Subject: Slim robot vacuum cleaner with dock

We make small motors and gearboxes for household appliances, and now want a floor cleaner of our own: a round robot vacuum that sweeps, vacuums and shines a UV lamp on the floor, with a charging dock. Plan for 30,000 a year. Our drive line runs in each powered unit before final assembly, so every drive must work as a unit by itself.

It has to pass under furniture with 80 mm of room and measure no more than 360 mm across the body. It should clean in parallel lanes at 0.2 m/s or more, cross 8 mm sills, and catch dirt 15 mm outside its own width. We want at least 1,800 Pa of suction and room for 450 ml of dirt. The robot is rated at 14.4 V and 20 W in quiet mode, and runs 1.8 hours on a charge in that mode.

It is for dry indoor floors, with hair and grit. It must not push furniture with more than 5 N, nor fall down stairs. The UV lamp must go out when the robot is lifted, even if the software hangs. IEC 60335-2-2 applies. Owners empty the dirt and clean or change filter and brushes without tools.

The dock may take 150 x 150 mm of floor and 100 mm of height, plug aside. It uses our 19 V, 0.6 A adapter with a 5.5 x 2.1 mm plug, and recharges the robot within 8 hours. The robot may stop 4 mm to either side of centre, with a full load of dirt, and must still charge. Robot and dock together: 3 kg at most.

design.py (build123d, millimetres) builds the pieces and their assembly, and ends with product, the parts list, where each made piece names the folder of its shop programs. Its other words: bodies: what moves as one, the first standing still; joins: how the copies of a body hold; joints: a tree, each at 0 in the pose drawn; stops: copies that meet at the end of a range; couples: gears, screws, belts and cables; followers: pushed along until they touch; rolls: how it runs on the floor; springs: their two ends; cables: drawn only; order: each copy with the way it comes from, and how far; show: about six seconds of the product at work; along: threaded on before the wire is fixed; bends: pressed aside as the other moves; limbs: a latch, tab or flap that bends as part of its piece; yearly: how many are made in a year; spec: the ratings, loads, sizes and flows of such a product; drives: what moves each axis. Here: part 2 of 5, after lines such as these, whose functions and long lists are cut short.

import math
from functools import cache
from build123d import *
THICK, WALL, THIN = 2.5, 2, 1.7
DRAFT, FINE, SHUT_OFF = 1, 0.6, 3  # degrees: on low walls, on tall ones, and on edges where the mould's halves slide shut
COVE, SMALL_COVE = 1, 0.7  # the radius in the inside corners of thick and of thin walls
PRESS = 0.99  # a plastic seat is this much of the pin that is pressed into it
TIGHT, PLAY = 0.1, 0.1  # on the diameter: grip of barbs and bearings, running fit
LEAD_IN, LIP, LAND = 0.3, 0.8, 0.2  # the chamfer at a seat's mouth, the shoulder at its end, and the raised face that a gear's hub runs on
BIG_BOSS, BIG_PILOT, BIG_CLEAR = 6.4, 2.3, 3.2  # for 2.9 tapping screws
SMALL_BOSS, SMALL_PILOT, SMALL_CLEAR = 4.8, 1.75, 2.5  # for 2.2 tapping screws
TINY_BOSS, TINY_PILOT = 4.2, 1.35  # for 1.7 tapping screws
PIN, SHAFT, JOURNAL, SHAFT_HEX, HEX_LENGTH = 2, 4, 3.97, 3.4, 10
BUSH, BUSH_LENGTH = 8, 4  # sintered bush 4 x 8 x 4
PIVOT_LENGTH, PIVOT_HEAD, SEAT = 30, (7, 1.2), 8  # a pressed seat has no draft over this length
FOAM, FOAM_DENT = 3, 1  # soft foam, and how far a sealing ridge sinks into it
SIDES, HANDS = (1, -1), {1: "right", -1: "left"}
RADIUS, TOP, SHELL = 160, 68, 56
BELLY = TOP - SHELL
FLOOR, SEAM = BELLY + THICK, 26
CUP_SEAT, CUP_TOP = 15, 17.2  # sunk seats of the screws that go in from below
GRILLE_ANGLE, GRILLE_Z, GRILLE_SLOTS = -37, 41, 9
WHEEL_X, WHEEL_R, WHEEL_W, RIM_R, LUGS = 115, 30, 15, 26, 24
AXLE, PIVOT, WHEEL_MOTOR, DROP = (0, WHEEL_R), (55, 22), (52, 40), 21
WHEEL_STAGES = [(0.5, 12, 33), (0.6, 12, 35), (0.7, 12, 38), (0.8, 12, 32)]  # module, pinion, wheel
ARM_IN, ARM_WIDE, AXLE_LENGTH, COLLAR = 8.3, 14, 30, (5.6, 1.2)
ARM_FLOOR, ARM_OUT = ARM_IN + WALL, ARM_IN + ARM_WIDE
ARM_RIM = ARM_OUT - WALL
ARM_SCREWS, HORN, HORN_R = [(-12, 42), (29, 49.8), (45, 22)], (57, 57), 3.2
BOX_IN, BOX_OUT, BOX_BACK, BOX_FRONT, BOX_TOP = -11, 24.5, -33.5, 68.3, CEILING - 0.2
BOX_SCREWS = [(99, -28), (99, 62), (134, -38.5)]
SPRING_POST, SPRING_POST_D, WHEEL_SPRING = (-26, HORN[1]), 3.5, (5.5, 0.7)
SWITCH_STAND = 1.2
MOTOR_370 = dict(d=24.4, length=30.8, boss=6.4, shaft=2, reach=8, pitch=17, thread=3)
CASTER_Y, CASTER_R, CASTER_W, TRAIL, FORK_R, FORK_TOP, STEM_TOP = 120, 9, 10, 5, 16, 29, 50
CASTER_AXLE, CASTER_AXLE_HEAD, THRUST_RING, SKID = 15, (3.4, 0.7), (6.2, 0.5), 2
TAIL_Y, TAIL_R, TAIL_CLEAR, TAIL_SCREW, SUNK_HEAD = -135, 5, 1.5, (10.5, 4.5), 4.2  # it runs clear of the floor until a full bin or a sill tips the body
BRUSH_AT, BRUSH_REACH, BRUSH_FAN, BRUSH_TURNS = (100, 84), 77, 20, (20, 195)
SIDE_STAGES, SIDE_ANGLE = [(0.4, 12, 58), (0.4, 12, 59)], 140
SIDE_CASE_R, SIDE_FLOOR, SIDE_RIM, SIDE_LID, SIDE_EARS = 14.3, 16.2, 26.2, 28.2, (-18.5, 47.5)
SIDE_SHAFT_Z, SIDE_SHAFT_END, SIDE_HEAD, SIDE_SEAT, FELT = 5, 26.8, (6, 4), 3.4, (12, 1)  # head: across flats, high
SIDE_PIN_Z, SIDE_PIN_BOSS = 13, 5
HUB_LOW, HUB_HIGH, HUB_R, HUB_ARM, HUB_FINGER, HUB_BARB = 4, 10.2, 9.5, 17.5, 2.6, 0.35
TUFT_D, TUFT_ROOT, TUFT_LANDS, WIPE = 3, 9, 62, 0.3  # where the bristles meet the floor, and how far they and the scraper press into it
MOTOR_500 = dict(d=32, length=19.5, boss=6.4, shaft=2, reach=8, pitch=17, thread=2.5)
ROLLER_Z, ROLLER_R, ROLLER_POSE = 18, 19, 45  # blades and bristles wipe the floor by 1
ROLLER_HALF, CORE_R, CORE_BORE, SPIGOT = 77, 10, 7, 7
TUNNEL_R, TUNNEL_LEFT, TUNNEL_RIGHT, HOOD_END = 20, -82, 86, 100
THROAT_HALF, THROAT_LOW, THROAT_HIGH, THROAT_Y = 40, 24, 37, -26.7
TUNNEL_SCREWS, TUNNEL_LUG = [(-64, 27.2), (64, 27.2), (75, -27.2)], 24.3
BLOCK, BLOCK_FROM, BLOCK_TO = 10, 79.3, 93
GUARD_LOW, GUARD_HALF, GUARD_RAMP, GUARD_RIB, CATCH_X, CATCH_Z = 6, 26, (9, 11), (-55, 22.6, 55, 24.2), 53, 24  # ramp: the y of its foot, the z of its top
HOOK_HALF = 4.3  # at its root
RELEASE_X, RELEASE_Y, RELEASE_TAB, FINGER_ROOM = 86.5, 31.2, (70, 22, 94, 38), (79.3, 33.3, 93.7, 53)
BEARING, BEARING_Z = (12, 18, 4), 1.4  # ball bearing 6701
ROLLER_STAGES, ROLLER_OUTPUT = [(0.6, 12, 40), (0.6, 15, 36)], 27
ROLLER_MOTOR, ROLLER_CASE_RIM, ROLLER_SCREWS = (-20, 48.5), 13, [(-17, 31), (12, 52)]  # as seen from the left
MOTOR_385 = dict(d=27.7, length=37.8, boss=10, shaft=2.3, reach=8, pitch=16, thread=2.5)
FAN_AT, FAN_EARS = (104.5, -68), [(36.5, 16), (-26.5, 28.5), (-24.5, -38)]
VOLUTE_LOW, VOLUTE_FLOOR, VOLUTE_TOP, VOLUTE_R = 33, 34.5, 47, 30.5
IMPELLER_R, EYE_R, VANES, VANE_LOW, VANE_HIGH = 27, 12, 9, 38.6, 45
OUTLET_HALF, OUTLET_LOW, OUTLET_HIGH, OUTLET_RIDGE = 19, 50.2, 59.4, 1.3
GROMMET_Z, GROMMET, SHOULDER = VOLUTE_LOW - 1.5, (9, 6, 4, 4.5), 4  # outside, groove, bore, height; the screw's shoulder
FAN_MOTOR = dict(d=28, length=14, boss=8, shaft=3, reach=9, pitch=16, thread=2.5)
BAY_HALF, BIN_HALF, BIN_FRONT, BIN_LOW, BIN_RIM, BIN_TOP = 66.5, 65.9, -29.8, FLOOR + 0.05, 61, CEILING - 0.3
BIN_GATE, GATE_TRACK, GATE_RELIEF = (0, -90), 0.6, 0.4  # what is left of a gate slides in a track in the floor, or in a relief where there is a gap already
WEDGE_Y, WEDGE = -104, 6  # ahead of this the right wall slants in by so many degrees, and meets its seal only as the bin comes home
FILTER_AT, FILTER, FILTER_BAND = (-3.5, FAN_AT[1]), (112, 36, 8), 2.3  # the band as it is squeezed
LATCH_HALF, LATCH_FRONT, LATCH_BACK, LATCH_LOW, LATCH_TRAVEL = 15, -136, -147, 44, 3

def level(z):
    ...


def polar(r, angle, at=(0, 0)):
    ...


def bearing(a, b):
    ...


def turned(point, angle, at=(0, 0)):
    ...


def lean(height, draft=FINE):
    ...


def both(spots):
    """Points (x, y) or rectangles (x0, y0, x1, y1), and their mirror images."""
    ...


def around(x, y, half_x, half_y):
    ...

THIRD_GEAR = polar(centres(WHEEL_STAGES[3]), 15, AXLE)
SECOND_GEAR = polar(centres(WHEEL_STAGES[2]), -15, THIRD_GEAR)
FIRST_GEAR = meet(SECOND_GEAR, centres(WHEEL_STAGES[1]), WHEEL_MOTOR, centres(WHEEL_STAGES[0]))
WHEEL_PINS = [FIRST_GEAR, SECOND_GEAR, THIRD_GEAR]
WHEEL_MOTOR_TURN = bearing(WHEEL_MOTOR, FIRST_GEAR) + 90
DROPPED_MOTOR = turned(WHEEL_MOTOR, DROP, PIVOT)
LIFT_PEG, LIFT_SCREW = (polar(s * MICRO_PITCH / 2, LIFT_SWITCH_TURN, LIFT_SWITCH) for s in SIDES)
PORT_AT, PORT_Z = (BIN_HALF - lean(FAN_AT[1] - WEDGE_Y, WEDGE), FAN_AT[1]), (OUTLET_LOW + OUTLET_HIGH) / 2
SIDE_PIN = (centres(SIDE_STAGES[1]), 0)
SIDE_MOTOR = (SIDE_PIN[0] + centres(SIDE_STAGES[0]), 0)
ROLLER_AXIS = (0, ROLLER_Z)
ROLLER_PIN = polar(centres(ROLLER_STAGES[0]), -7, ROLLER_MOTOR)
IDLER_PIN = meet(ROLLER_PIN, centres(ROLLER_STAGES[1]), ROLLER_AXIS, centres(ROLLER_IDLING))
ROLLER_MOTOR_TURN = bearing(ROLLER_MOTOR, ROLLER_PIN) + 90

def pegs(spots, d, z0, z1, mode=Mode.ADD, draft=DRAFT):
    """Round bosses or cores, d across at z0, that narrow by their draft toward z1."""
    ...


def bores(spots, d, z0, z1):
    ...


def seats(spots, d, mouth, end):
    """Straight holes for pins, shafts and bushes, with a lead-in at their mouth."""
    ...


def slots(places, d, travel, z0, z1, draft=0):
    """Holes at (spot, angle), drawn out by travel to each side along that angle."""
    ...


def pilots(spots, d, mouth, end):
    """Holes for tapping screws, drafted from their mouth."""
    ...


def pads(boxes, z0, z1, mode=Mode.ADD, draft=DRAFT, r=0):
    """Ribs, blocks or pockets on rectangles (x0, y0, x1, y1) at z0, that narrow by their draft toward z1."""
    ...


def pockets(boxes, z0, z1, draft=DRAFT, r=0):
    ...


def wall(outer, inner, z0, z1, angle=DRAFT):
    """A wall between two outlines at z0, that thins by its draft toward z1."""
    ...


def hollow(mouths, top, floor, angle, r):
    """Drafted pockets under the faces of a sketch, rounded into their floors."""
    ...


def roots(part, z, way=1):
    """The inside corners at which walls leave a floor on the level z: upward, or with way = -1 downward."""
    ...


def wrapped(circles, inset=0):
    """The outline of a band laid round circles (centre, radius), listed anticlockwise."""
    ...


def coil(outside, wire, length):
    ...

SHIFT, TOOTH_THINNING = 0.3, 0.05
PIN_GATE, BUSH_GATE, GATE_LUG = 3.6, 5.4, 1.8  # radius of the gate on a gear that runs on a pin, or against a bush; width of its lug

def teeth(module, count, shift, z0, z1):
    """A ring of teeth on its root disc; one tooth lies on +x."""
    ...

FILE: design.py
def web(module, count, hub, face, depth, gate=0):
    """Cores a wheel out between hub and rim, from one face; a lug on the hub takes the gate, beyond the face that the gear runs on."""
    with BuildSketch(level(face)) as groove:
        Circle(module * (count / 2 - 4))
        Circle(hub / 2, mode=Mode.SUBTRACT)
        if gate:
            with Locations((gate - 1, 0)):
                SlotCenterToCenter(2, GATE_LUG, mode=Mode.SUBTRACT)
    extrude(groove.sketch, depth, mode=Mode.SUBTRACT)


def gate_rings(spots, land, gate, face, way):
    """Shallow grooves round the gears' lands, in which their gates run."""
    with BuildSketch(level(face)) as rings:
        with Locations(*spots):
            Circle(gate + GATE_LUG / 2 + 0.3)
            Circle(land / 2, mode=Mode.SUBTRACT)
    extrude(rings.sketch, way * GATE_RELIEF, mode=Mode.SUBTRACT)


def pinion(stage, shaft, width, depth):
    """It is pressed on until the shaft's end meets the floor of its cap, depth from its face."""
    with BuildPart() as gear:
        teeth(stage[0], stage[1], SHIFT, 0, width)
        pegs([(0, 0)], shaft + 1.9, width, depth + 1)
        seats([(0, 0)], shaft * PRESS, 0, depth)
    return gear.part


def cluster(driven, driving, face, step, end):
    """The wheel of one stage, from face to step, and the pinion of the next, from step to end."""
    with BuildPart() as gear:
        teeth(driven[0], driven[2], -SHIFT, *sorted((face, step)))
        teeth(driving[0], driving[1], SHIFT, *sorted((step, end)))
        web(driven[0], driven[2], PIN + 3.2, face, math.copysign(abs(step - face) - 2, step - face), PIN_GATE)
        bores([(0, 0)], PIN + PLAY, face, end)
    return gear.part


GEAR_STACK = ARM_RIM - ARM_FLOOR - 0.4  # the wheel gears lie in two layers
LOW_LAYER, HIGH_LAYER, PINION_W = 4, 4.6, 4.3
COLLAR_Z = ARM_FLOOR + 0.2 + WHEEL_W / 2 - WALL  # from the axle's inner end


def make_wheel_pinion():
    return pinion(WHEEL_STAGES[0], MOTOR_370["shaft"], PINION_W, MOTOR_370["reach"] - WALL - 0.2)


def make_first_gear():
    return cluster(*WHEEL_STAGES[0:2], 0, LOW_LAYER, GEAR_STACK)


def make_second_gear():
    return cluster(*WHEEL_STAGES[1:3], GEAR_STACK, HIGH_LAYER, 0)


def make_third_gear():
    return cluster(*WHEEL_STAGES[2:4], 0, LOW_LAYER, GEAR_STACK)


def make_axle_gear():
    module, _, count = WHEEL_STAGES[3]
    with BuildPart() as gear:
        teeth(module, count, -SHIFT, HIGH_LAYER, GEAR_STACK)
        pegs([(0, 0)], 6.8, HIGH_LAYER, COLLAR[1])
        web(module, count, 8, GEAR_STACK, HIGH_LAYER + 2 - GEAR_STACK, BUSH_GATE)
        seats([(0, 0)], JOURNAL * PRESS, COLLAR[1], GEAR_STACK)
    return gear.part


def hex_socket(z0, z1, flats=SHAFT_HEX * PRESS, draft=0):
    with BuildSketch(level(z0)) as socket:
        RegularPolygon(flats / 2, 6, major_radius=False)
    extrude(socket.sketch, z1 - z0, taper=draft, mode=Mode.SUBTRACT)


def make_axle():
    """With a hexagon for the wheel and a collar for the gear, whose seat is knurled."""
    with BuildPart() as axle:
        pegs([(0, 0)], JOURNAL, HEX_LENGTH, AXLE_LENGTH, draft=0)
        chamfer(axle.edges().sort_by(Axis.Z)[-1], LEAD_IN)
        pegs([(0, 0)], COLLAR[0], COLLAR_Z, COLLAR_Z + COLLAR[1], draft=0)
        with BuildSketch():
            RegularPolygon(SHAFT_HEX / 2, 6, major_radius=False)
        extrude(amount=HEX_LENGTH)
    return axle.part


def headed_pin(d, length, head):
    """The head's underside lies on z = 0; the seat that is pressed in is knurled."""
    with BuildPart() as pin:
        pegs([(0, 0)], d, 0, -length, draft=0)
        chamfer(pin.edges().sort_by(Axis.Z)[0], 0.3)
        pegs([(0, 0)], head[0], 0, head[1], draft=0)
        fillet(pin.faces().sort_by(Axis.Z)[-1].edges(), 0.4)
    return pin.part


def make_pivot_pin():
    return headed_pin(SHAFT, PIVOT_LENGTH, PIVOT_HEAD)


def make_caster_axle():
    return headed_pin(PIN, CASTER_AXLE, CASTER_AXLE_HEAD)


# ---- Wheel module: x forward, y up from the floor, z outward ----
ARM_NOSE_R, PIN_SEAT, PIN_TRAVEL = 13.4, PIN + 0.04, 0.15
ARM_BAND = [(AXLE, 15.9), (PIVOT, 4.4), (WHEEL_MOTOR, ARM_NOSE_R), (ARM_SCREWS[1], 3.6), (ARM_SCREWS[0], 3.6)]
WHEEL_SPRING_FROM, WHEEL_SPRING_TO = SPRING_POST[0] - SPRING_POST_D / 2, HORN[0] - SMALL_CLEAR / 2  # where its hooks bear: behind the post, and in the horn's hole


def motor_seat(motor, at, turn, z0, z1):
    """Pilot hole and screw holes for a motor's face."""
    bores([at], motor["boss"] + PLAY, z0, z1)
    bores([polar(s * motor["pitch"] / 2, turn, at) for s in SIDES], motor["thread"] + 0.3, z0, z1)


def arm_plate(z0):
    with BuildSketch(level(z0)) as outline:
        add(wrapped(ARM_BAND))
        with Locations((HORN[0], HORN[1] - 5)):
            SlotCenterToCenter(10, 2 * HORN_R, rotation=90)
    extrude(outline.sketch, WALL, dir=(0, 0, 1))


def mirrored(piece):
    with BuildPart() as left:
        add(piece)
        mirror(about=Plane.YZ, mode=Mode.REPLACE)
    return left.part


@cache
def make_right_arm():
    with BuildPart() as arm:
        arm_plate(ARM_IN)
        wall(wrapped(ARM_BAND), wrapped(ARM_BAND, THIN), ARM_FLOOR, ARM_RIM)
        fillet(arm.faces().filter_by_position(Axis.Z, ARM_FLOOR, ARM_FLOOR).sort_by(SortBy.AREA)[-1].edges(), SMALL_COVE)
        bores([polar(s * MOTOR_370["pitch"] / 2, WHEEL_MOTOR_TURN, WHEEL_MOTOR) for s in SIDES], 6, ARM_FLOOR, ARM_FLOOR + SMALL_COVE)  # seats for the screws' heads
        pegs(ARM_SCREWS, SMALL_BOSS, ARM_FLOOR, ARM_RIM)
        pegs([PIVOT], 8, ARM_FLOOR, ARM_RIM)
        pegs([AXLE], BUSH + 4, ARM_IN, ARM_FLOOR - BUSH_LENGTH - LIP)
        seats([AXLE], BUSH * PRESS, ARM_FLOOR, ARM_FLOOR - BUSH_LENGTH)
        bores([AXLE], BUSH - 2, ARM_FLOOR - BUSH_LENGTH - LIP, ARM_FLOOR)
        bores([PIVOT], SHAFT + PLAY, ARM_IN, ARM_RIM)
        pegs([PIVOT], SHAFT + 0.7, ARM_RIM, ARM_IN + 3, Mode.SUBTRACT)
        pegs(WHEEL_PINS[1:], PIN + 2.4, ARM_IN, ARM_IN - 1)  # caps shut the pins in; the motor's face does so for the first
        pegs(WHEEL_PINS, PIN + 2.4, ARM_FLOOR, ARM_FLOOR + LAND)
        gate_rings([FIRST_GEAR, THIRD_GEAR], PIN + 2.4, PIN_GATE, ARM_FLOOR, -1)
        seats(WHEEL_PINS, PIN * PRESS, ARM_FLOOR + LAND, ARM_IN)
        pilots(ARM_SCREWS, SMALL_PILOT, ARM_RIM, ARM_FLOOR + 1)
        motor_seat(MOTOR_370, WHEEL_MOTOR, WHEEL_MOTOR_TURN, ARM_IN, ARM_FLOOR)
    return arm.part


def make_left_arm():
    return mirrored(make_right_arm())


@cache
def make_right_arm_cover():
    with BuildPart() as cover:
        arm_plate(ARM_RIM)
        pegs([AXLE], BUSH + 4, ARM_OUT, ARM_RIM + BUSH_LENGTH + LIP)
        seats([AXLE], BUSH * PRESS, ARM_RIM + GATE_RELIEF, ARM_RIM + BUSH_LENGTH)
        bores([AXLE], BUSH - 2, ARM_RIM, ARM_RIM + BUSH_LENGTH + LIP)
        bores([PIVOT], SHAFT + 2 * PLAY, ARM_RIM, ARM_OUT)
        pegs(WHEEL_PINS, PIN + 2.4, ARM_OUT, ARM_OUT + 1.2)
        gate_rings([SECOND_GEAR], PIN + 2.4, PIN_GATE, ARM_RIM, 1)
        gate_rings([AXLE], BUSH - 2, BUSH_GATE, ARM_RIM, 1)
        # the third gear's pin locates the cover; the other two lie in slots that point at it
        slotted = [(spot, bearing(spot, THIRD_GEAR)) for spot in (FIRST_GEAR, SECOND_GEAR)]
        seats([THIRD_GEAR], PIN_SEAT, ARM_RIM, ARM_OUT + 0.3)
        slots(slotted, PIN_SEAT, PIN_TRAVEL, ARM_RIM, ARM_OUT + 0.3)
        slots(slotted, PIN_SEAT + 2 * LEAD_IN, PIN_TRAVEL, ARM_RIM, ARM_RIM + LEAD_IN + 0.1, draft=45)
        bores(ARM_SCREWS + [HORN], SMALL_CLEAR, ARM_RIM, ARM_OUT)  # the spring hooks into the horn
    return cover.part


def make_left_arm_cover():
    return mirrored(make_right_arm_cover())


def box_pilots():
    """The three upright screw holes of the wheel housing."""
    with BuildPart() as holes:
        with Locations(*[Location((y, FLOOR - 0.5, x - WHEEL_X), (-90, 0, 0)) for x, y in BOX_SCREWS]):
            Cylinder(BIG_PILOT / 2, CUP_TOP + 9.1 - FLOOR, align=(Align.CENTER, Align.CENTER, Align.MIN))
    return holes.part


FEET = [(y - 3, CUP_TOP - 0.05, y + 3, CUP_TOP + 10.5) for _, y in BOX_SCREWS]
FOOT_Z = BOX_OUT - 8.6


def under_foot():
    """The room under the foot that stands out behind the housing, and the stretch of wall beside it."""
    x0, y0, _, y1 = FEET[2]
    flare = lean(FOOT_Z - BOX_IN, SHUT_OFF)
    with BuildPart() as room:
        pads([(x0 - flare, y0 - flare, BOX_BACK + WALL, y1 + flare)], BOX_IN, FOOT_Z, draft=SHUT_OFF)
    return room.part


@cache
def make_right_wheel_housing():
    plate, rib_end = BOX_IN + WALL, ARM_FLOOR + 1.5
    down_stop = turned(HORN, DROP, PIVOT)[0] - HORN_R + lean(ARM_IN - plate)
    up_stop = WHEEL_MOTOR[1] + ARM_NOSE_R - lean(ARM_IN - plate)
    x0, y0, _, y1 = FEET[2]
    with BuildPart() as housing:
        pads([(BOX_BACK, FLOOR, BOX_FRONT, BOX_TOP)], BOX_IN, plate, draft=0)
        with BuildSketch(mode=Mode.PRIVATE) as outside:
            with Locations((BOX_BACK, FLOOR)):
                Rectangle(BOX_FRONT - BOX_BACK, BOX_TOP - FLOOR, align=Align.MIN)
        with BuildSketch(mode=Mode.PRIVATE) as inside:
            with Locations((BOX_BACK + 2.1, 0)):
                RectangleRounded(BOX_FRONT - BOX_BACK - 4.2, BOX_TOP - 2.1, COVE + 0.2, align=Align.MIN)
        wall(outside.sketch, inside.sketch, plate, BOX_OUT, FINE)
        with BuildSketch(Plane.XZ):  # the corner follows the round body
            Polygon((42, BOX_OUT), (BOX_FRONT + 1, BOX_OUT - 10.5), (BOX_FRONT + 1, BOX_OUT), align=None)
        extrude(amount=-TOP, mode=Mode.SUBTRACT)
        # pivot lug, the two stops of the arm, spring post
        pegs([PIVOT], 9, plate, ARM_IN - 0.2, draft=FINE)
        pads([(PIVOT[0], PIVOT[1] - 2, BOX_FRONT - 1, PIVOT[1])], plate, ARM_IN - 2, draft=FINE)
        pads([(30, up_stop, 32.2, BOX_TOP - 1), (down_stop - 2.2, HORN[1] - 2.6, down_stop, BOX_TOP - 1)], plate, rib_end, draft=FINE)
        pads([(SPRING_POST[0] - 1.5, SPRING_POST[1], SPRING_POST[0] + 1.5, BOX_TOP - 1)], plate, ARM_RIM - 2, draft=FINE)
        pegs([SPRING_POST], SPRING_POST_D + 2 * lean(ARM_RIM + 1 - plate), plate, BOX_OUT, draft=FINE)
        joints = housing.edges().filter_by_position(Axis.Y, BOX_TOP - 2.1, BOX_TOP - 1.7).filter_by_position(Axis.Z, 0, ARM_IN)
        fillet(roots(housing, plate) + joints.filter_by_position(Axis.X, 0, PIVOT[0]), SMALL_COVE)
        # feet, the drop switch's peg and screw boss, and the slot that the motor swings in
        pads(FEET[:2], BOX_IN, BOX_IN - 8, draft=FINE)
        pads([(x0, y0, BOX_BACK + 1.2, y1)], FOOT_Z, BOX_OUT - 2.5, draft=FINE)
        with BuildPart():  # under the foot, the wall is drafted the other way
            with BuildSketch(Plane.XZ):
                Polygon((BOX_BACK, BOX_IN), (BOX_BACK + 1, BOX_IN), (BOX_BACK + 1, FOOT_Z), (BOX_BACK - lean(FOOT_Z - BOX_IN), FOOT_Z), align=None)
            extrude(amount=-TOP)
            add(under_foot(), mode=Mode.INTERSECT)
        add(box_pilots(), mode=Mode.SUBTRACT)
        pegs([LIFT_PEG, LIFT_SCREW], TINY_BOSS, BOX_IN, BOX_IN - SWITCH_STAND)
        pegs([LIFT_PEG], PIN - 0.06, BOX_IN - SWITCH_STAND, BOX_IN - SWITCH_STAND - 4, draft=FINE)
        pegs([LIFT_SCREW], TINY_BOSS, plate, plate + 0.6)
        bores([LIFT_SCREW], TINY_PILOT, BOX_IN - SWITCH_STAND, plate + 0.6)
        extrude(level(BOX_IN) * wrapped([(WHEEL_MOTOR, 13), (DROPPED_MOTOR, 13)]), WALL + SMALL_COVE, dir=(0, 0, 1), mode=Mode.SUBTRACT)
        seats([PIVOT], SHAFT * PRESS, ARM_IN - 0.2, ARM_OUT + 2 * PLAY - PIVOT_LENGTH)  # the pin stops on its floor, and leaves the arm free
    return housing.part


def make_left_wheel_housing():
    return mirrored(make_right_wheel_housing())


def make_wheel_spring():
    return coil(*WHEEL_SPRING, WHEEL_SPRING_TO - WHEEL_SPRING_FROM)


def wheel_rim(mode=Mode.ADD):
    """The hub's outside, with six keys for the tread."""
    pegs([(0, 0)], 2 * RIM_R, -WHEEL_W / 2, WHEEL_W / 2, mode, FINE)
    with BuildSketch(level(-WHEEL_W / 2)) as keys:
        with PolarLocations(RIM_R, 6):
            Rectangle(2, 3)
    extrude(keys.sketch, WHEEL_W, taper=FINE, mode=mode)


def make_wheel_hub():
    face, middle = -WHEEL_W / 2, [(0, 0)]
    bore, boss, boss_top, spoke_top = RIM_R - 2, 4, ARM_FLOOR - BUSH_LENGTH - LIP - 0.3, face + WALL + 8
    with BuildPart() as hub:
        wheel_rim()
        with BuildSketch(level(-face), mode=Mode.PRIVATE) as bays:  # between the six spokes
            Circle(bore)
            Circle(boss, mode=Mode.SUBTRACT)
            with PolarLocations(RIM_R / 2, 6, 30):
                Rectangle(RIM_R, 1, mode=Mode.SUBTRACT)
            fillet(bays.vertices(), COVE)
        hollow(bays.sketch, -face, face + WALL, DRAFT, SMALL_COVE)
        with BuildSketch(Plane.XZ):  # boss and spokes stand back from the arm
            Polygon((0, -face), (0, boss_top), (boss + 1.5, boss_top), (boss + 4, spoke_top), (bore - 2.5, spoke_top), (bore + 0.3, -face), align=None)
        revolve(axis=Axis.Z, mode=Mode.SUBTRACT)
        hex_socket(face + WALL, face + WALL + SEAT)
        hex_socket(face + WALL + HEX_LENGTH, face + WALL + SEAT, SHAFT_HEX * PRESS + 2 * lean(HEX_LENGTH - SEAT), FINE)
        pegs(middle, SHAFT + 1.8, -face, face + WALL + HEX_LENGTH, Mode.SUBTRACT, 2 * DRAFT)
    return hub.part


def make_tyre():
    """Two rows of lugs, half a pitch apart."""
    with BuildPart() as tyre:
        pegs([(0, 0)], 2 * WHEEL_R - 3, 0, WHEEL_W / 2)
        pegs([(0, 0)], 2 * WHEEL_R - 3, 0, -WHEEL_W / 2)
        for s in SIDES:
            with BuildSketch():
                with PolarLocations(WHEEL_R, LUGS, 90 * (1 - s) / LUGS):
                    Rectangle(5, 4.6)
                Circle(WHEEL_R, mode=Mode.INTERSECT)
            extrude(amount=s * WHEEL_W / 2, taper=DRAFT)
        wheel_rim(Mode.SUBTRACT)
    return tyre.part


# ---- Caster and tail roller ----
CASTER_HUB, TAIL_HUB = (-TRAIL, CASTER_R), (0, TAIL_R + TAIL_CLEAR)
STEM_END = STEM_TOP + 2 * PLAY - PIVOT_LENGTH


def fork_axle_hole(spot):
    with BuildPart() as hole:
        with BuildSketch(Plane.YZ):
            with Locations(spot):
                Circle(PIN * PRESS / 2)
        extrude(amount=CASTER_W, both=True)
    return hole.part


def make_caster_fork():
    top, hem, middle = FORK_TOP - THRUST_RING[1] - 0.05, BELLY + 1, [(0, 0)]
    with BuildPart() as fork:
        pegs(middle, 2 * FORK_R, hem, top)
        fillet(fork.faces().sort_by(Axis.Z)[-1].edges(), 1.5)
        pegs(middle, 2 * (FORK_R - THIN), hem, top - WALL, Mode.SUBTRACT)
        pegs(middle, 7.6, top - WALL, STEM_END - 1.4)
        with BuildSketch(level(top - WALL)):
            with Locations(*both([(CASTER_W / 2 + 1.5, 0)])):
                Rectangle(2.6, 2 * FORK_R)
            Circle(FORK_R - 1.2, mode=Mode.INTERSECT)
        extrude(amount=SKID - top + WALL, taper=FINE)
        with BuildSketch(Plane.YZ):  # the cheeks are skids that lead a 10 mm sill down to where the wheel can climb it
            Polygon((-FORK_R, hem), (-FORK_R, 0), (FORK_R, 0), (FORK_R, hem), (14, hem), (14, 10.9), (0, SKID), (-8, SKID), (-13, hem), align=None)
        extrude(amount=FORK_R, both=True, mode=Mode.SUBTRACT)
        seats(middle, SHAFT * PRESS, top, STEM_END)  # the stem stops on its floor, and leaves the swivel free
        add(fork_axle_hole(CASTER_HUB), mode=Mode.SUBTRACT)
    return fork.part


def barrel_wheel(r, crown, groove=()):
    half = CASTER_W / 2
    with BuildPart() as wheel:
        with BuildSketch(Plane.XZ):
            with BuildLine():
                ThreePointArc((r - crown, -half), (r, 0), (r - crown, half))
                upper = [(r - crown, half), *groove, (PIN / 2 + PLAY, half)]
                Polyline(*upper, *[(x, -z) for x, z in reversed(upper)])
            make_face()
        revolve(axis=Axis.Z)
    return wheel.part


def make_caster_wheel():
    return barrel_wheel(CASTER_R, 1, [(6.3, CASTER_W / 2), (6.1, 1), (2.9, 1), (2.7, CASTER_W / 2)])


def make_tail_roller():
    return barrel_wheel(TAIL_R, 0.5)


def make_tail_fork():
    """A shoe under the bin's bay, whose cheeks lead a sill down to the roller from either side."""
    plate, low, half = BELLY - 1.6, TAIL_CLEAR + 2, 15
    with BuildPart() as fork:
        pads([around(0, 0, 14, half)], BELLY, plate, draft=30, r=3)
        pads(both([around(CASTER_W / 2 + 1.5, 0, 1.3, half - 1.5)]), plate, low, draft=FINE)
        pegs(both([TAIL_SCREW]), SMALL_BOSS + 0.8, plate, 7.4)
        with BuildSketch(Plane.YZ):
            Polygon((-half + 1.5, plate), (-half, 0), (half, 0), (half - 1.5, plate), (2, low), (-2, low), align=None)
        extrude(amount=half, both=True, mode=Mode.SUBTRACT)
        pockets([around(0, 0, CASTER_W / 2 + 0.2, TAIL_R + 0.5)], BELLY, plate, draft=0)
        bores(both([TAIL_SCREW]), SMALL_PILOT, BELLY, low)
        add(fork_axle_hole(TAIL_HUB), mode=Mode.SUBTRACT)
    return fork.part


# ---- Side brush drive: x from the brush toward its motor ----
SIDE_BAND = [((0, 0), SIDE_CASE_R), (SIDE_MOTOR, SIDE_CASE_R)]
SIDE_GEARS_Z, SIDE_LAYER, SIDE_STACK = SIDE_FLOOR + 0.2, 4, 7
SIDE_PINION_Z = SIDE_GEARS_Z + 2 * SIDE_LAYER


def make_side_case():
    with BuildPart() as case:
        extrude(level(FLOOR) * wrapped(SIDE_BAND), SIDE_FLOOR - FLOOR, dir=(0, 0, 1))
        wall(wrapped(SIDE_BAND), wrapped(SIDE_BAND, THIN), SIDE_FLOOR, SIDE_RIM)
        fillet(roots(case, SIDE_FLOOR), SMALL_COVE)
        pegs([(0, 0)], FELT[0], FLOOR, HUB_HIGH + FELT[1])
        pegs([SIDE_PIN], SIDE_PIN_BOSS, FLOOR, BELLY)
        seats([(0, 0)], BUSH * PRESS, SIDE_FLOOR, SIDE_FLOOR - BUSH_LENGTH)
        bores([(0, 0)], BUSH - 2, HUB_HIGH + FELT[1], SIDE_FLOOR)
        seats([SIDE_PIN], PIN * PRESS, SIDE_FLOOR, SIDE_PIN_Z)
    return case.part


def make_side_lid():
    ears, boss_end = [(x, 0) for x in SIDE_EARS], SIDE_GEARS_Z + SIDE_STACK + 0.2
    with BuildPart() as lid:
        with BuildSketch(level(SIDE_RIM)):
            add(wrapped(SIDE_BAND))
            add(wrapped([(spot, 3.2) for spot in ears]))
        extrude(amount=SIDE_LID - SIDE_RIM)
        with BuildSketch(level(SIDE_RIM)):  # lip that centres it in the case
            add(wrapped(SIDE_BAND, THIN - 0.05))
            add(wrapped(SIDE_BAND, THIN + 1.1), mode=Mode.SUBTRACT)
        extrude(amount=-1.5)
        pegs([(0, 0)], 6.8, SIDE_RIM, boss_end)
        pegs([SIDE_PIN], 5, SIDE_RIM, boss_end)
        seats([(0, 0)], SIDE_SEAT + PLAY, boss_end, SIDE_LID - 1.1)
        seats([SIDE_PIN], PIN * PRESS, boss_end, SIDE_LID - 1.1)  # its grip holds the drive shut until the screws go in
        bores(ears, SMALL_CLEAR, SIDE_RIM, SIDE_LID)
        motor_seat(MOTOR_500, SIDE_MOTOR, 90, SIDE_RIM, SIDE_LID)
    return lid.part


def make_side_pinion():
    return pinion(SIDE_STAGES[0], MOTOR_500["shaft"], SIDE_LAYER, SIDE_PINION_Z - SIDE_LID + MOTOR_500["reach"])


def make_side_cluster():
    return cluster(*SIDE_STAGES, SIDE_STACK, SIDE_LAYER, 0)


def make_side_gear():
    module, _, count = SIDE_STAGES[1]
    with BuildPart() as gear:
        teeth(module, count, -SHIFT, 0, SIDE_LAYER - 0.4)
        web(module, count, 8, 0, 1.6)
        seats([(0, 0)], SIDE_SEAT * PRESS, 0, SIDE_LAYER)
    return gear.part


def side_shaft_outline():
    """Radius and height: a hexagon head with a cone at each end, the journal, and the step on which the gear stops; its seat is knurled."""
    corner, cone, top = SIDE_HEAD[0] / math.sqrt(3), 2.5, SIDE_SHAFT_Z + SIDE_HEAD[1]
    return [(0, SIDE_SHAFT_Z), (cone, SIDE_SHAFT_Z), (corner, SIDE_SHAFT_Z + 0.6), (corner, top - corner + cone), (cone, top), (JOURNAL / 2, top), (JOURNAL / 2, SIDE_GEARS_Z),
            (SIDE_SEAT / 2, SIDE_GEARS_Z), (SIDE_SEAT / 2, SIDE_SHAFT_END - LEAD_IN), (SIDE_SEAT / 2 - LEAD_IN, SIDE_SHAFT_END), (0, SIDE_SHAFT_END)]


def make_side_shaft():
    with BuildPart() as shaft:
        with BuildSketch(Plane.XZ):
            Polygon(*side_shaft_outline(), align=None)
        revolve(axis=Axis.Z)
        with BuildSketch():
            RegularPolygon(SIDE_HEAD[0] / 2 - 0.02, 6, major_radius=False)
        extrude(amount=SIDE_SHAFT_END, mode=Mode.INTERSECT)
    return shaft.part


def make_felt_washer():
    with BuildPart() as washer:
        pegs([(0, 0)], FELT[0], 0, FELT[1], draft=0)
        bores([(0, 0)], SHAFT, 0, FELT[1])
    return washer.part


TUFT_Z = (HUB_LOW + HUB_HIGH) / 2
HUB_FLAT, HUB_CATCH = SIDE_HEAD[0] / 2 + PLAY / 2, SIDE_SHAFT_Z + SIDE_HEAD[1]
FINGER_ROOT = HUB_FINGER / 2 + lean((HUB_CATCH - HUB_LOW) / 2 + 1, SHUT_OFF)  # half the width of the steel under a barb, where it enters the hub


def tuft_socket(side):
    with BuildPart() as socket:
        with BuildSketch(Plane.YZ.offset(side * TUFT_ROOT)):
            with Locations((0, TUFT_Z)):
                Circle((TUFT_D + PLAY / 2) / 2)
        extrude(amount=side * (HUB_ARM - TUFT_ROOT))
    return socket.part


def under_fingers():
    """The steel that reaches up through the hub's floor to its two barbs."""
    with BuildPart() as cores:
        pads([around(0, s * HUB_FLAT, FINGER_ROOT, 1.2) for s in SIDES], HUB_LOW - 1, HUB_CATCH, draft=SHUT_OFF)
        pads([around(0, 0, HUB_R, HUB_FLAT)], HUB_LOW - 1, HUB_CATCH, Mode.INTERSECT, 0)
    return cores.part


def make_brush_hub():
    """Four flats of the socket drive it; two fingers snap over the shaft's head, and ride off its cone when the brush is pulled."""
    tip = SIDE_HEAD[0] / 2 - HUB_BARB
    finger = [(HUB_FLAT, SIDE_SHAFT_Z), (HUB_FLAT + 0.85, SIDE_SHAFT_Z), (HUB_FLAT + 0.7, HUB_HIGH), (HUB_FLAT + 0.1, HUB_HIGH), (tip, HUB_CATCH + 0.3), (tip, HUB_CATCH), (HUB_FLAT, HUB_CATCH)]
    with BuildPart() as hub:
        pegs([(0, 0)], 2 * HUB_R, TUFT_Z, HUB_HIGH, draft=5)
        pegs([(0, 0)], 2 * HUB_R, TUFT_Z, HUB_LOW, draft=30)
        with Locations((0, 0, TUFT_Z)):
            Cylinder(2.7, 2 * HUB_ARM, rotation=(0, 90, 0))
        hex_socket(HUB_HIGH, SIDE_SHAFT_Z, 2 * HUB_FLAT + 2 * lean(HUB_HIGH - SIDE_SHAFT_Z), FINE)
        with BuildSketch(level(HUB_HIGH)):  # cored round the socket, but for a rib to each arm
            Circle(HUB_R - 2.2)
            Circle(HUB_FLAT + 1.8, mode=Mode.SUBTRACT)
            Rectangle(2 * HUB_R, 1.8, mode=Mode.SUBTRACT)
        extrude(amount=SIDE_SHAFT_Z + 0.4 - HUB_HIGH, taper=DRAFT, mode=Mode.SUBTRACT)
        pockets([around(0, s * 4.2, HUB_FINGER / 2 + 1.1, 2.4) for s in SIDES], HUB_HIGH, SIDE_SHAFT_Z)
        with BuildPart():  # the fingers' sides lean with the steel between them
            with BuildSketch(Plane.YZ):
                for s in SIDES:
                    Polygon(*[(s * y, z) for y, z in finger[::s]], align=None)
            extrude(amount=HUB_FINGER, both=True)
            pads([around(0, 0, FINGER_ROOT, HUB_R)], HUB_LOW - 1, HUB_HIGH + 1, Mode.INTERSECT, SHUT_OFF)
        add(under_fingers(), mode=Mode.SUBTRACT)
        for s in SIDES:
            add(tuft_socket(s), mode=Mode.SUBTRACT)
    return hub.part


def make_tuft():
    """Nylon bristles that fan out from the hub's arm. Free, they would slope on to 3 under the floor, which bends their ends flat."""
    strands, neck = 8, HUB_ARM + 1
    with BuildPart() as tuft:
        with BuildSketch(level(-WIPE)):
            for k in range(strands):
                share = (k + 0.5) / strands - 0.5
                Polygon((neck - 0.5, 2 * share - 0.3), (BRUSH_REACH, BRUSH_FAN * share - 1.05), (BRUSH_REACH, BRUSH_FAN * share + 1.05), (neck - 0.5, 2 * share + 0.3), align=None)
            Circle(BRUSH_REACH, mode=Mode.INTERSECT)
        extrude(amount=HUB_HIGH)
        with BuildSketch(Plane.XZ):
            Polygon((neck - 1, TUFT_Z - 0.6), (TUFT_LANDS, -WIPE), (BRUSH_REACH, -WIPE), (BRUSH_REACH, 0.6 - WIPE), (TUFT_LANDS, 0.7 - WIPE), (neck - 1, TUFT_Z + 0.6), align=None)
        extrude(amount=BRUSH_FAN, both=True, mode=Mode.INTERSECT)
        with Locations(((TUFT_ROOT + neck) / 2, 0, TUFT_Z)):
            Cylinder(TUFT_D / 2, neck - TUFT_ROOT, rotation=(0, 90, 0))
    return tuft.part


# ---- Roller ----
def throat():
    with BuildPart() as way:
        with BuildSketch(Plane.XZ.offset(0.5 - THROAT_Y)):
            with Locations((0, (THROAT_LOW + THROAT_HIGH) / 2)):
                RectangleRounded(2 * THROAT_HALF, THROAT_HIGH - THROAT_LOW, 2)
        extrude(amount=THROAT_Y + 1.5, taper=DRAFT)
    return way.part


def tunnel_pilots():
    with BuildPart() as holes:
        with BuildSketch(Plane.YZ.offset(TUNNEL_LEFT)):
            with Locations(*both([(TUNNEL_LUG, ROLLER_Z)])):
                Circle(SMALL_PILOT / 2)
        extrude(amount=6.5)
    return holes.part


def arch(r, end, cove=0):
    """The upper half of the tunnel, from beyond its left end to a drafted right end."""
    with BuildPart() as half:
        with BuildSketch(Plane.YZ.offset(TUNNEL_LEFT - 2)):
            with Locations((0, ROLLER_Z)):
                Circle(r)
        extrude(amount=end - TUNNEL_LEFT + 2)
        pads([(TUNNEL_LEFT - 5, -2 * r, end, 2 * r)], ROLLER_Z, ROLLER_Z + r + 1, Mode.INTERSECT)
        if cove:
            fillet(half.edges().filter_by(GeomType.LINE, reverse=True).sort_by(Axis.X)[-1], cove)
    return half.part

def make_roller_housing():
    outer, hood = TUNNEL_R + WALL, BLOCK / 2 + 0.15
    flare = lean(ROLLER_Z - BELLY, DRAFT)
    with BuildPart() as housing:
        add(arch(outer, TUNNEL_RIGHT + WALL))
        pads([(TUNNEL_LEFT - 2, -outer, TUNNEL_RIGHT + WALL, outer), (TUNNEL_RIGHT, -hood - WALL, HOOD_END + WALL, hood + WALL)], ROLLER_Z, BELLY)
        pads([(TUNNEL_RIGHT, -hood - WALL, HOOD_END + WALL, hood + WALL)], ROLLER_Z, ROLLER_Z + hood + WALL)
        # throat with the flange for its seal
        pads([(-THROAT_HALF - WALL, THROAT_Y + 1, THROAT_HALF + WALL, -3)], ROLLER_Z, THROAT_HIGH + WALL)
        pads([(-THROAT_HALF - 5, THROAT_Y - 0.13, THROAT_HALF + 5, THROAT_Y + 2.2)], ROLLER_Z, THROAT_HIGH + 5, draft=FINE)
        fillet(roots(housing, THROAT_HIGH + WALL) + housing.edges().filter_by(lambda edge: abs(abs(edge.center().X) - THROAT_HALF - WALL) < 0.5 and ROLLER_Z + 5 < edge.center().Z < THROAT_HIGH), COVE)
        with BuildPart(mode=Mode.SUBTRACT) as core:
            pads([(-THROAT_HALF, THROAT_Y + 2, THROAT_HALF, -outer - 0.1)], ROLLER_Z, THROAT_LOW - WALL, r=1)
            fillet(core.edges().group_by(Axis.Z)[-1], SMALL_COVE)
        # ears for the chassis, lugs for the gear case
        pads([(x - 3.2, min(y, y * 0.75), x + 3.2, max(y, y * 0.75)) for x, y in TUNNEL_SCREWS], CUP_TOP, CUP_TOP + WALL, draft=0)
        pegs(TUNNEL_SCREWS, BIG_BOSS, CUP_TOP, CUP_TOP + 10.5)
        with BuildSketch(Plane.YZ.offset(TUNNEL_LEFT)):
            with Locations(*both([(TUNNEL_LUG - 1.2, ROLLER_Z)])):
                SlotOverall(7.2, SMALL_BOSS)
        extrude(amount=8)
        add(arch(TUNNEL_R, TUNNEL_RIGHT, COVE), mode=Mode.SUBTRACT)
        pockets([(TUNNEL_LEFT - 5, -TUNNEL_R - flare, TUNNEL_RIGHT + flare, TUNNEL_R + flare)], BELLY, ROLLER_Z)
        with BuildPart(mode=Mode.SUBTRACT) as seat:  # of the bearing block
            pads([(TUNNEL_RIGHT - 4, -hood - 0.1, HOOD_END + 0.1, hood + 0.1)], BELLY, ROLLER_Z + hood - 0.05, draft=FINE, r=COVE)
            fillet(seat.edges().group_by(Axis.Z)[-1], SMALL_COVE)
        pads([(TUNNEL_LEFT - 1, -IDLER_PIN[0] - 1.5, TUNNEL_LEFT + 1.6, 1.5 - IDLER_PIN[0])], IDLER_PIN[1] + 2, IDLER_PIN[1] - 0.8)  # shuts the idler's pin in
        split(bisect_by=Plane.YZ.offset(TUNNEL_LEFT))
        add(throat(), mode=Mode.SUBTRACT)
        add(tunnel_pilots(), mode=Mode.SUBTRACT)
        pilots(TUNNEL_SCREWS, BIG_PILOT, CUP_TOP, CUP_TOP + 8.6)
    return housing.part


GUARD_RIM, GUARD_PLATE = BELLY - 0.05, GUARD_LOW + 1.8


def under_barbs():
    """The steel that rises along each hook to its barb, flush with the hook's sides."""
    with BuildPart() as room:
        pads(both([around(CATCH_X, -GUARD_HALF - 1, HOOK_HALF, 2)]), GUARD_RIM, CATCH_Z + 0.1, draft=SHUT_OFF)
        pads(both([around(RELEASE_X, RELEASE_Y + 1, HOOK_HALF, 2)]), GUARD_RIM, CATCH_Z + 0.7, draft=SHUT_OFF)
    return room.part


def sill_ramp(z):
    """Takes off what lies under the slope that leads a sill beneath the roller cover."""
    foot, top = GUARD_RAMP
    with BuildSketch(Plane.YZ) as wedge:
        Polygon((foot, z), (foot, 0), (GUARD_HALF, 0), (GUARD_HALF, z + top - GUARD_LOW), align=None)
    extrude(wedge.sketch, RADIUS, both=True, mode=Mode.SUBTRACT)


def cover_hollow():
    """The cover's inside, left and right of the rib that closes the tunnel's end."""
    with BuildPart() as hollows:
        for x0, x1 in ((TUNNEL_LEFT + 1.7, TUNNEL_RIGHT), (TUNNEL_RIGHT + THIN, HOOD_END - 2)):
            with BuildPart() as room:
                pads([(x0, -TUNNEL_R, x1, TUNNEL_R)], GUARD_RIM, GUARD_PLATE)
                sill_ramp(GUARD_PLATE)
                sunk = room.edges().filter_by(lambda edge: edge.center().Z < GUARD_RIM - 0.6 and edge.length > 5)
                fillet(sunk.filter_by(lambda edge: abs(edge.center().Y - GUARD_RAMP[0]) > 0.1), SMALL_COVE)
    return hollows.part


def cover_hooks(x, y, way, barb):
    """Two hooks whose faces lie at y, with barbs that point along way."""
    hook = [(-1.4, GUARD_RIM), (0, GUARD_RIM), *barb, (1.15, CATCH_Z + 1.1), (0, CATCH_Z + 3.5), (-1.1, CATCH_Z + 3.5)]
    with BuildPart() as hooks:
        with BuildSketch(Plane.YZ):
            Polygon(*[(y + way * out, z) for out, z in hook[::way]], align=None)
        extrude(amount=HOOD_END, both=True)
        pads(both([around(x, 0, HOOK_HALF, 2 * GUARD_HALF)]), GUARD_RIM, CATCH_Z + 4, Mode.INTERSECT, SHUT_OFF)
    return hooks.part


def make_roller_cover():
    """It hangs on two square hooks at the rear; the two in front have 45 degree ramps, and let go when their finger tabs are pulled down."""
    rim, plate = GUARD_RIM, GUARD_PLATE
    with BuildPart() as cover:
        pads([(TUNNEL_LEFT - 20, -GUARD_HALF, HOOD_END + 4, GUARD_HALF)], rim, GUARD_LOW, draft=45)
        pockets([(TUNNEL_LEFT - 30, -2 * GUARD_HALF, TUNNEL_LEFT + 0.3, 2 * GUARD_HALF)], GUARD_LOW, rim)
        add(cover_hollow(), mode=Mode.SUBTRACT)
        pockets([(-ROLLER_HALF - 1, -17, ROLLER_HALF + 1, 18.3)], GUARD_LOW, rim, r=2)
        # saddle and end stop of the bearing block
        pads([(BLOCK_FROM + 2, -1, BLOCK_TO + 1, 1)], plate, ROLLER_Z - BLOCK / 2 - 0.05)
        pads([(BLOCK_TO + 0.1, -4, BLOCK_TO + 2.1, 4)], plate, ROLLER_Z + 2)
        pockets([around(BLOCK_TO, 0, 0.3 + GATE_RELIEF, 1.5)], ROLLER_Z + 2, ROLLER_Z - 1.5)  # clears the block's gate
        sill_ramp(GUARD_LOW)
        pads([GUARD_RIB], rim, ROLLER_Z + 1)
        fillet(roots(cover, rim).filter_by(lambda edge: abs(edge.center().X) < GUARD_RIB[2] + 1), 0.4)
        pads(both([RELEASE_TAB]), rim, rim - THIN, draft=20, r=2)
        pockets(both([around(RELEASE_X, RELEASE_Y + 1.5, HOOK_HALF, 1.5)]), GUARD_LOW, rim, draft=0)  # windows under the front barbs
        add(cover_hooks(CATCH_X, -GUARD_HALF, -1, [(0.15, CATCH_Z + 0.1), (1.15, CATCH_Z + 0.1)]))
        add(cover_hooks(RELEASE_X, RELEASE_Y, 1, [(0.15, CATCH_Z - 0.3), (1.15, CATCH_Z + 0.7)]))
    return cover.part


SCRAPER_SECTION = [(-19.8, GUARD_LOW), (-19.8, GUARD_LOW - 1.2), (-17.2, GUARD_LOW - 1.2), (-14, -WIPE), (-13.1, 0.2), (-15.8, GUARD_LOW - 1), (-15.8, GUARD_LOW)]
BLADE_SECTION = [(6.1, -1.5), (8.1, -1.5), (8.1, -0.7), (ROLLER_R, -0.5), (ROLLER_R, 0.5), (8.1, 0.7), (8.1, 1.5), (6.1, 1.5)]
CORE_ARM = [(3.8, -3.8), (CORE_R - 0.5, -3), (CORE_R - 0.5, -0.8), (8.2, -0.8), (8.2, -1.6), (6, -1.6), (6, 1.6), (8.2, 1.6), (8.2, 0.8), (CORE_R - 0.5, 0.8), (CORE_R - 0.5, 3)]
CORE_SECTION = [turned(point, angle) for angle in (0, 90, 180, 270) for point in CORE_ARM[1:] + [(4.4, 4.4)]]


def profile(section):
    with BuildSketch(level(-ROLLER_HALF)) as sketch:
        Polygon(*section, align=None)
    extrude(sketch.sketch, 2 * ROLLER_HALF, dir=(0, 0, 1))


def make_scraper():
    with BuildPart() as scraper:
        profile(SCRAPER_SECTION)
    return scraper.part


def make_roller_core():
    with BuildPart() as core:
        profile(CORE_SECTION)
        pockets([around(0, 0, CORE_BORE / 2, CORE_BORE / 2)], -ROLLER_HALF, ROLLER_HALF, draft=0)
    return core.part


def make_roller_blade():
    with BuildPart() as blade:
        profile(BLADE_SECTION)
    return blade.part


def make_bristle_strip():
    with BuildPart() as strip:
        profile([(6.1, -1.5), (8.1, -1.5), (8.1, -0.7), (CORE_R, -0.7), (CORE_R, 0.7), (8.1, 0.7), (8.1, 1.5), (6.1, 1.5)])
        with BuildSketch(Plane.YZ.offset(CORE_R - 0.5)):
            with GridLocations(0, 5, 1, 30):
                Rectangle(1.2, 2.6)
        extrude(amount=ROLLER_R - CORE_R + 0.5, taper=-5)
    return strip.part


def roller_end(flange):
    """A flange from z = 0 up, on a square plug that is glued into the core."""
    pegs([(0, 0)], 2 * CORE_R, 0, flange)
    pads([around(0, 0, CORE_BORE / 2 - 0.02, CORE_BORE / 2 - 0.02)], 0, -8, draft=FINE, r=0.5)


def make_roller_drive_end():
    """The spigot drives by a band 2 long and tapers beyond it, so that the roller can be swung out by its other end."""
    square, band_end = [around(0, 0, SPIGOT / 2, SPIGOT / 2)], 7.2
    with BuildPart() as end:
        roller_end(3)
        pads(square, 3, band_end, draft=0)
        pads(square, band_end, 11, draft=17)
        fillet(end.edges().filter_by_position(Axis.Z, 3.1, 10.9).filter_by(lambda edge: edge.bounding_box().size.Z > 1), 0.6)
        pegs([(0, 0)], 3.2, -8, 9, Mode.SUBTRACT, FINE)
    return end.part


def make_roller_idle_end():
    with BuildPart() as end:
        roller_end(2)
        seats([(0, 0)], 3 * PRESS, 2, -6)
    return end.part


def make_bearing_block():
    length = BLOCK_TO - BLOCK_FROM
    with BuildPart() as block:
        pads([around(0, 0, BLOCK / 2, BLOCK / 2)], 0, length, draft=FINE, r=1.5)
        seats([(0, 0)], 6 * PRESS, 0, 6)
        pegs([(0, 0)], 5, 6, length - 1.5, Mode.SUBTRACT)
    return block.part


# The roller's gear case is seen from the left: x rearward, y up from the floor, z outward
ROLLER_BAND = [(ROLLER_AXIS, 11.1), (IDLER_PIN, 13.5), (ROLLER_SCREWS[1], 3.6), (ROLLER_PIN, 14.7), (ROLLER_MOTOR, 14.2)]
ROLLER_STACK, ROLLER_PIN_LENGTH, BEARING_END = ROLLER_CASE_RIM - WALL - 0.4, 16, BEARING_Z + BEARING[2]


def make_roller_case():
    with BuildPart() as case:
        with BuildSketch():  # it also closes the tunnel's end
            with Locations(ROLLER_AXIS):
                Circle(TUNNEL_R + WALL)
                SlotCenterToCenter(2 * TUNNEL_LUG, 6)
            Rectangle(100, 2 * (FLOOR + 0.2), mode=Mode.SUBTRACT)
            add(wrapped(ROLLER_BAND))
        extrude(amount=WALL)
        wall(wrapped(ROLLER_BAND), wrapped(ROLLER_BAND, THIN), WALL, ROLLER_CASE_RIM)
        fillet(case.faces().filter_by_position(Axis.Z, WALL, WALL).sort_by(SortBy.AREA)[-1].edges(), SMALL_COVE)
        pegs(ROLLER_SCREWS, SMALL_BOSS, WALL, ROLLER_CASE_RIM)
        pilots(ROLLER_SCREWS, SMALL_PILOT, ROLLER_CASE_RIM, WALL + 1)
        # seat of the sealed bearing; the lip before it keeps hair off the seal, and touches only the outer ring
        pegs([ROLLER_AXIS], BEARING[1] + 3.6, WALL, BEARING_END)
        seats([ROLLER_AXIS], BEARING[1] - TIGHT + 0.02, BEARING_END, BEARING_Z)
        bores([ROLLER_AXIS], BEARING[1] - 2, BEARING_Z - 0.4, BEARING_Z)
        bores([ROLLER_AXIS], BEARING[0] + 0.6, 0, BEARING_Z)
        pegs([ROLLER_PIN], PIN + 1.2, 0, -0.9)  # cap that shuts the pin in
        pegs([ROLLER_PIN, IDLER_PIN], PIN + 2.4, WALL, WALL + LAND)
        gate_rings([ROLLER_PIN], PIN + 2.4, PIN_GATE, WALL, -1)
        seats([ROLLER_PIN, IDLER_PIN], PIN * PRESS, WALL + LAND, 0)
        bores(both([(TUNNEL_LUG, ROLLER_Z)]), SMALL_CLEAR, 0, WALL)
        motor_seat(MOTOR_385, ROLLER_MOTOR, ROLLER_MOTOR_TURN, 0, WALL)
    return case.part


def make_roller_case_cover():
    low, high = ROLLER_CASE_RIM, ROLLER_CASE_RIM + WALL
    with BuildPart() as cover:
        extrude(level(low) * wrapped(ROLLER_BAND), WALL, dir=(0, 0, 1))
        pegs([ROLLER_AXIS], BUSH + 4, high, low + BUSH_LENGTH + 1.4)
        pegs([ROLLER_PIN, IDLER_PIN], PIN + 2.4, high, ROLLER_PIN_LENGTH + 1.1)
        seats([ROLLER_AXIS], BUSH * PRESS, low, low + BUSH_LENGTH)
        seats([ROLLER_PIN, IDLER_PIN], PIN + 0.04, low, ROLLER_PIN_LENGTH + 0.1)
        gate_rings([IDLER_PIN], PIN + 2.4, PIN_GATE, low, 1)
        bores(ROLLER_SCREWS, SMALL_CLEAR, low, high)
    return cover.part


def make_roller_pinion():
    return pinion(ROLLER_STAGES[0], MOTOR_385["shaft"], PINION_W, MOTOR_385["reach"] - WALL - 0.2)


def make_roller_cluster():
    return cluster(*ROLLER_STAGES, 0, LOW_LAYER, ROLLER_STACK)


def make_roller_idler():
    module, _, count = ROLLER_STAGES[1]
    with BuildPart() as gear:
        teeth(module, count, -SHIFT, HIGH_LAYER, ROLLER_STACK)
        pegs([(0, 0)], 4.6, HIGH_LAYER, 0)
        web(module, count, PIN + 3.2, ROLLER_STACK, -3, PIN_GATE)
        bores([(0, 0)], PIN + PLAY, 0, ROLLER_STACK)
    return gear.part


def make_roller_gear():
    """The output gear: its hub stands in the ball bearing and has the square socket for the roller; its stub runs in a bush."""
    module, middle = ROLLER_STAGES[1][0], [(0, 0)]
    mouth, shoulder = -WALL - 0.1, BEARING_END - WALL - 0.2
    with BuildPart() as gear:
        teeth(module, ROLLER_OUTPUT, SHIFT, HIGH_LAYER, ROLLER_STACK)
        pegs(middle, BEARING[0] + 1.4, HIGH_LAYER, shoulder)
        pegs(middle, BEARING[0] + 0.08, shoulder, shoulder - 3, draft=0)
        pegs(middle, BEARING[0] + 0.08, shoulder - 3, mouth)
        pegs(middle, SHAFT - 0.1, ROLLER_STACK, ROLLER_STACK + BUSH_LENGTH - 0.2, draft=0)
        chamfer([gear.edges().sort_by(Axis.Z)[k] for k in (0, -1)], LEAD_IN)
        web(module, ROLLER_OUTPUT, 7.4, ROLLER_STACK, -3.5)
        pockets([around(0, 0, SPIGOT / 2 + 0.15, SPIGOT / 2 + 0.15)], mouth, HIGH_LAYER - 0.5, draft=FINE, r=0.7)
        pegs(middle, 3.6, HIGH_LAYER - 0.5, ROLLER_STACK - WALL, Mode.SUBTRACT)
    return gear.part


# ---- Fan ----
def scroll(grow, mouth):
    """The volute from above: two arcs of growing radius and the outlet, cut off square to the grille."""
    r, step = VOLUTE_R + grow, 1.5
    tongue = -13 + grow
    with BuildSketch() as sketch:
        with BuildLine():
            start = (math.sqrt(r**2 - tongue**2) - step, tongue)
            ThreePointArc(start, (-step, r), (-step - r, 0))
            CenterArc((step, 0), r + 2 * step, 180, 90)
            Polyline((step, -r - 2 * step), (50, -r - 2 * step), (50, tongue), start)
        make_face()
        with Locations(Location(polar(mouth, GRILLE_ANGLE), GRILLE_ANGLE)):
            Rectangle(60, 100, align=(Align.MIN, Align.CENTER), mode=Mode.SUBTRACT)
    return sketch.sketch


def make_volute():
    with BuildPart() as volute:
        with BuildSketch(level(VOLUTE_LOW)):
            add(scroll(THIN, VOLUTE_R))
            for ear in FAN_EARS:
                add(wrapped([(ear, 5.2), (polar(25, bearing((0, 0), ear)), 7)]))
        extrude(amount=VOLUTE_FLOOR - VOLUTE_LOW, dir=(0, 0, 1))
        wall(scroll(THIN, VOLUTE_R), scroll(0, VOLUTE_R + 5), VOLUTE_FLOOR, VOLUTE_TOP)
        fillet(roots(volute, VOLUTE_FLOOR), SMALL_COVE)
        bores(FAN_EARS, GROMMET[1], VOLUTE_LOW, VOLUTE_FLOOR)
        motor_seat(FAN_MOTOR, (0, 0), 0, VOLUTE_LOW, VOLUTE_FLOOR)
    return volute.part


def port_plane(out=0, origin=(0, 0)):
    """Parallel to the bin's slanting wall, on the middle of its outlet."""
    x, y = polar(out, WEDGE, PORT_AT)
    return Plane((x - origin[0], y - origin[1], PORT_Z), x_dir=(*polar(1, WEDGE + 90), 0), z_dir=(*polar(1, WEDGE), 0))


def along_port(inner, outer, half, origin=(0, 0)):
    """A rectangle in plan that lies along that wall."""
    with BuildSketch() as sketch:
        with Locations(Location(tuple(port_plane((inner + outer) / 2, origin).origin)[:2], WEDGE)):
            Rectangle(outer - inner, 2 * half)
    return sketch.sketch


SEAL_SEAT, DUCT_MOUTH = OUTLET_RIDGE - FOAM_DENT + FOAM, PORT_AT[0] - FAN_AT[0]


def duct_way():
    with BuildPart() as way:
        with BuildSketch(Plane.YZ.offset(DUCT_MOUTH)):
            with Locations((0, PORT_Z)):
                RectangleRounded(2 * OUTLET_HALF, OUTLET_HIGH - OUTLET_LOW + 0.8, 2)
        extrude(amount=EYE_R + 3 - DUCT_MOUTH, taper=FINE)
    return way.part


def make_fan_cover():
    duct = (DUCT_MOUTH, -OUTLET_HALF - 1.6, EYE_R + 4, OUTLET_HALF + 1.6)
    with BuildPart() as cover:
        extrude(level(VOLUTE_TOP) * scroll(THIN, VOLUTE_R), THIN, dir=(0, 0, 1))
        with BuildSketch(level(VOLUTE_TOP)):  # lip that locates it for the weld
            add(scroll(0.1, VOLUTE_R))
            add(scroll(-1.1, VOLUTE_R + 5), mode=Mode.SUBTRACT)
        extrude(amount=1, dir=(0, 0, -1))
        pads([duct], VOLUTE_TOP, OUTLET_HIGH + 1.9, draft=FINE)
        split(bisect_by=port_plane(SEAL_SEAT + 1, FAN_AT))
        extrude(level(VOLUTE_TOP) * along_port(SEAL_SEAT - lean(PORT_Z - VOLUTE_TOP), SEAL_SEAT + WALL, OUTLET_HALF + 5, FAN_AT), BIN_TOP - VOLUTE_TOP, taper=FINE)
        add(duct_way(), mode=Mode.SUBTRACT)
        bores([(0, 0)], 2 * EYE_R, VOLUTE_TOP, PORT_Z)
    return cover.part


def make_impeller():
    middle, shaft_end = [(0, 0)], VOLUTE_LOW + FAN_MOTOR["reach"]
    with BuildSketch() as vane:  # swept back against the rotation
        with BuildLine() as middle_line:
            ThreePointArc(polar(EYE_R + 0.5, 0), polar(19.5, -35), polar(IMPELLER_R - 1, -63))
        SlotArc(middle_line.edge(), 1.4)
    with BuildPart() as impeller:
        pegs(middle, 2 * (IMPELLER_R + COVE), VANE_LOW - 1.4, VANE_LOW)
        pegs(middle, 7, VANE_LOW, shaft_end + 1.2, draft=10)
        pegs(middle, 6.4, VANE_LOW - 1.4, VOLUTE_FLOOR + 0.7)
        with BuildSketch(level(VANE_LOW)):
            with PolarLocations(0, VANES):
                add(vane.sketch)
        extrude(amount=VANE_HIGH - VANE_LOW, dir=(0, 0, 1), taper=DRAFT)
        fillet(roots(impeller, VANE_LOW) + roots(impeller, VANE_LOW - 1.4, -1), SMALL_COVE)
        pegs(middle, 2 * (IMPELLER_R + lean(VANE_LOW - 1.4 - VOLUTE_FLOOR, DRAFT)), VOLUTE_FLOOR, VOLUTE_TOP, Mode.INTERSECT)  # the rim runs through the coves at the vanes' tips
        seats(middle, FAN_MOTOR["shaft"] * PRESS, VOLUTE_FLOOR + 0.7, shaft_end)  # it stops on the shaft's end
    return impeller.part


def make_impeller_shroud():
    with BuildPart() as shroud:
        pegs([(0, 0)], 2 * IMPELLER_R, VANE_HIGH, VANE_HIGH + 1.2)
        pegs([(0, 0)], 2 * EYE_R - 1, VANE_HIGH + 1.2, VOLUTE_TOP + 1)  # neck in the cover's inlet
        pegs([(0, 0)], 2 * EYE_R - 0.4, VANE_HIGH, VANE_HIGH - 0.8)  # centres it in the vanes for the weld
        bores([(0, 0)], 2 * EYE_R - 3.2, VANE_HIGH - 0.8, VOLUTE_TOP + 1)
    return shroud.part


def seal(half, height, web_w, thick):
    with BuildPart() as frame:
        pads([around(0, 0, half + web_w, height / 2 + web_w)], 0, thick, draft=0, r=2 + web_w)
        pockets([around(0, 0, half, height / 2)], 0, thick, draft=0, r=2)
    return frame.part


INLET_SEAL = (THROAT_HALF, THROAT_HIGH - THROAT_LOW, 4.2, FOAM)
OUTLET_SEAL = (OUTLET_HALF, OUTLET_HIGH - OUTLET_LOW, 3.2, FOAM)
FILTER_SEAL = (FILTER[0] / 2, FILTER[1], 3.2, FOAM)


def make_inlet_seal():
    return seal(*INLET_SEAL)


def make_outlet_seal():
    return seal(*OUTLET_SEAL)


def make_filter_seal():
    """A band round the filter's frame, squeezed by the walls of the lid's plenum."""
    return seal(*FILTER_SEAL)


# ---- Dust bin ----
BIN_FLOOR = BIN_LOW + THIN
LATCH_AT = (0, (LATCH_FRONT + LATCH_BACK) / 2)
PLENUM_HALF = (FILTER[0] / 2 + FILTER_BAND, FILTER[1] / 2 + FILTER_BAND)  # inside, at its mouth
PORT_HALF, PORT_LOW = OUTLET_HALF + 4.1, OUTLET_LOW - 3.4


def bin_plan(inset=0):
    half, front = BIN_HALF - inset, BIN_FRONT - inset
    with BuildSketch() as sketch:
        Polygon((-half, front), (-half, -2 * RADIUS), (half, -2 * RADIUS), (half, WEDGE_Y), (half - lean(front - WEDGE_Y, WEDGE), front), align=None)
        fillet(sketch.vertices().group_by(Axis.Y)[-1], 6 - inset)
        Circle(RADIUS - inset, mode=Mode.INTERSECT)
        if inset:
            fillet(sketch.vertices().group_by(Axis.Y)[0], 2 * COVE)
    return sketch.sketch


def inlet_plane(y):
    return Plane((0, y, (THROAT_LOW + THROAT_HIGH) / 2), x_dir=(-1, 0, 0), z_dir=(0, 1, 0))


def ridge(plane, opening, offset, base, rise, flank):
    """A blunt rib round an opening, which sinks into a foam seal with little force."""
    with BuildSketch(plane) as outline:
        for grow, mode in ((offset + base, Mode.ADD), (offset, Mode.SUBTRACT)):
            RectangleRounded(2 * (opening[0] + grow), opening[1] + 2 * grow, 2 + grow, mode=mode)
    extrude(outline.sketch, rise, taper=flank)


def bin_inlet():
    with BuildPart() as way:
        with BuildSketch(inlet_plane(THROAT_Y)):
            RectangleRounded(2 * THROAT_HALF, THROAT_HIGH - THROAT_LOW, 2)
        extrude(amount=BIN_FRONT - THROAT_Y - WALL - 0.6)
    return way.part


def bin_outlet():
    with BuildPart() as way:
        with BuildSketch(Plane.YZ.offset(BIN_HALF + 2)):
            with Locations((PORT_AT[1], PORT_Z)):
                RectangleRounded(2 * OUTLET_HALF, OUTLET_HIGH - OUTLET_LOW, 2)
        extrude(amount=FILTER_AT[0] + FILTER[0] / 2 - BIN_HALF - 2, taper=FINE)  # past the plenum's round corners
    return way.part


def port_notch():
    """The notch in the bin's right wall that the lid's outlet fills."""
    with BuildPart() as notch:
        extrude(level(BIN_RIM) * along_port(-WALL - 2, 2, PORT_HALF + PLAY), PORT_LOW - 0.05 - BIN_RIM, taper=SHUT_OFF)
    return notch.part
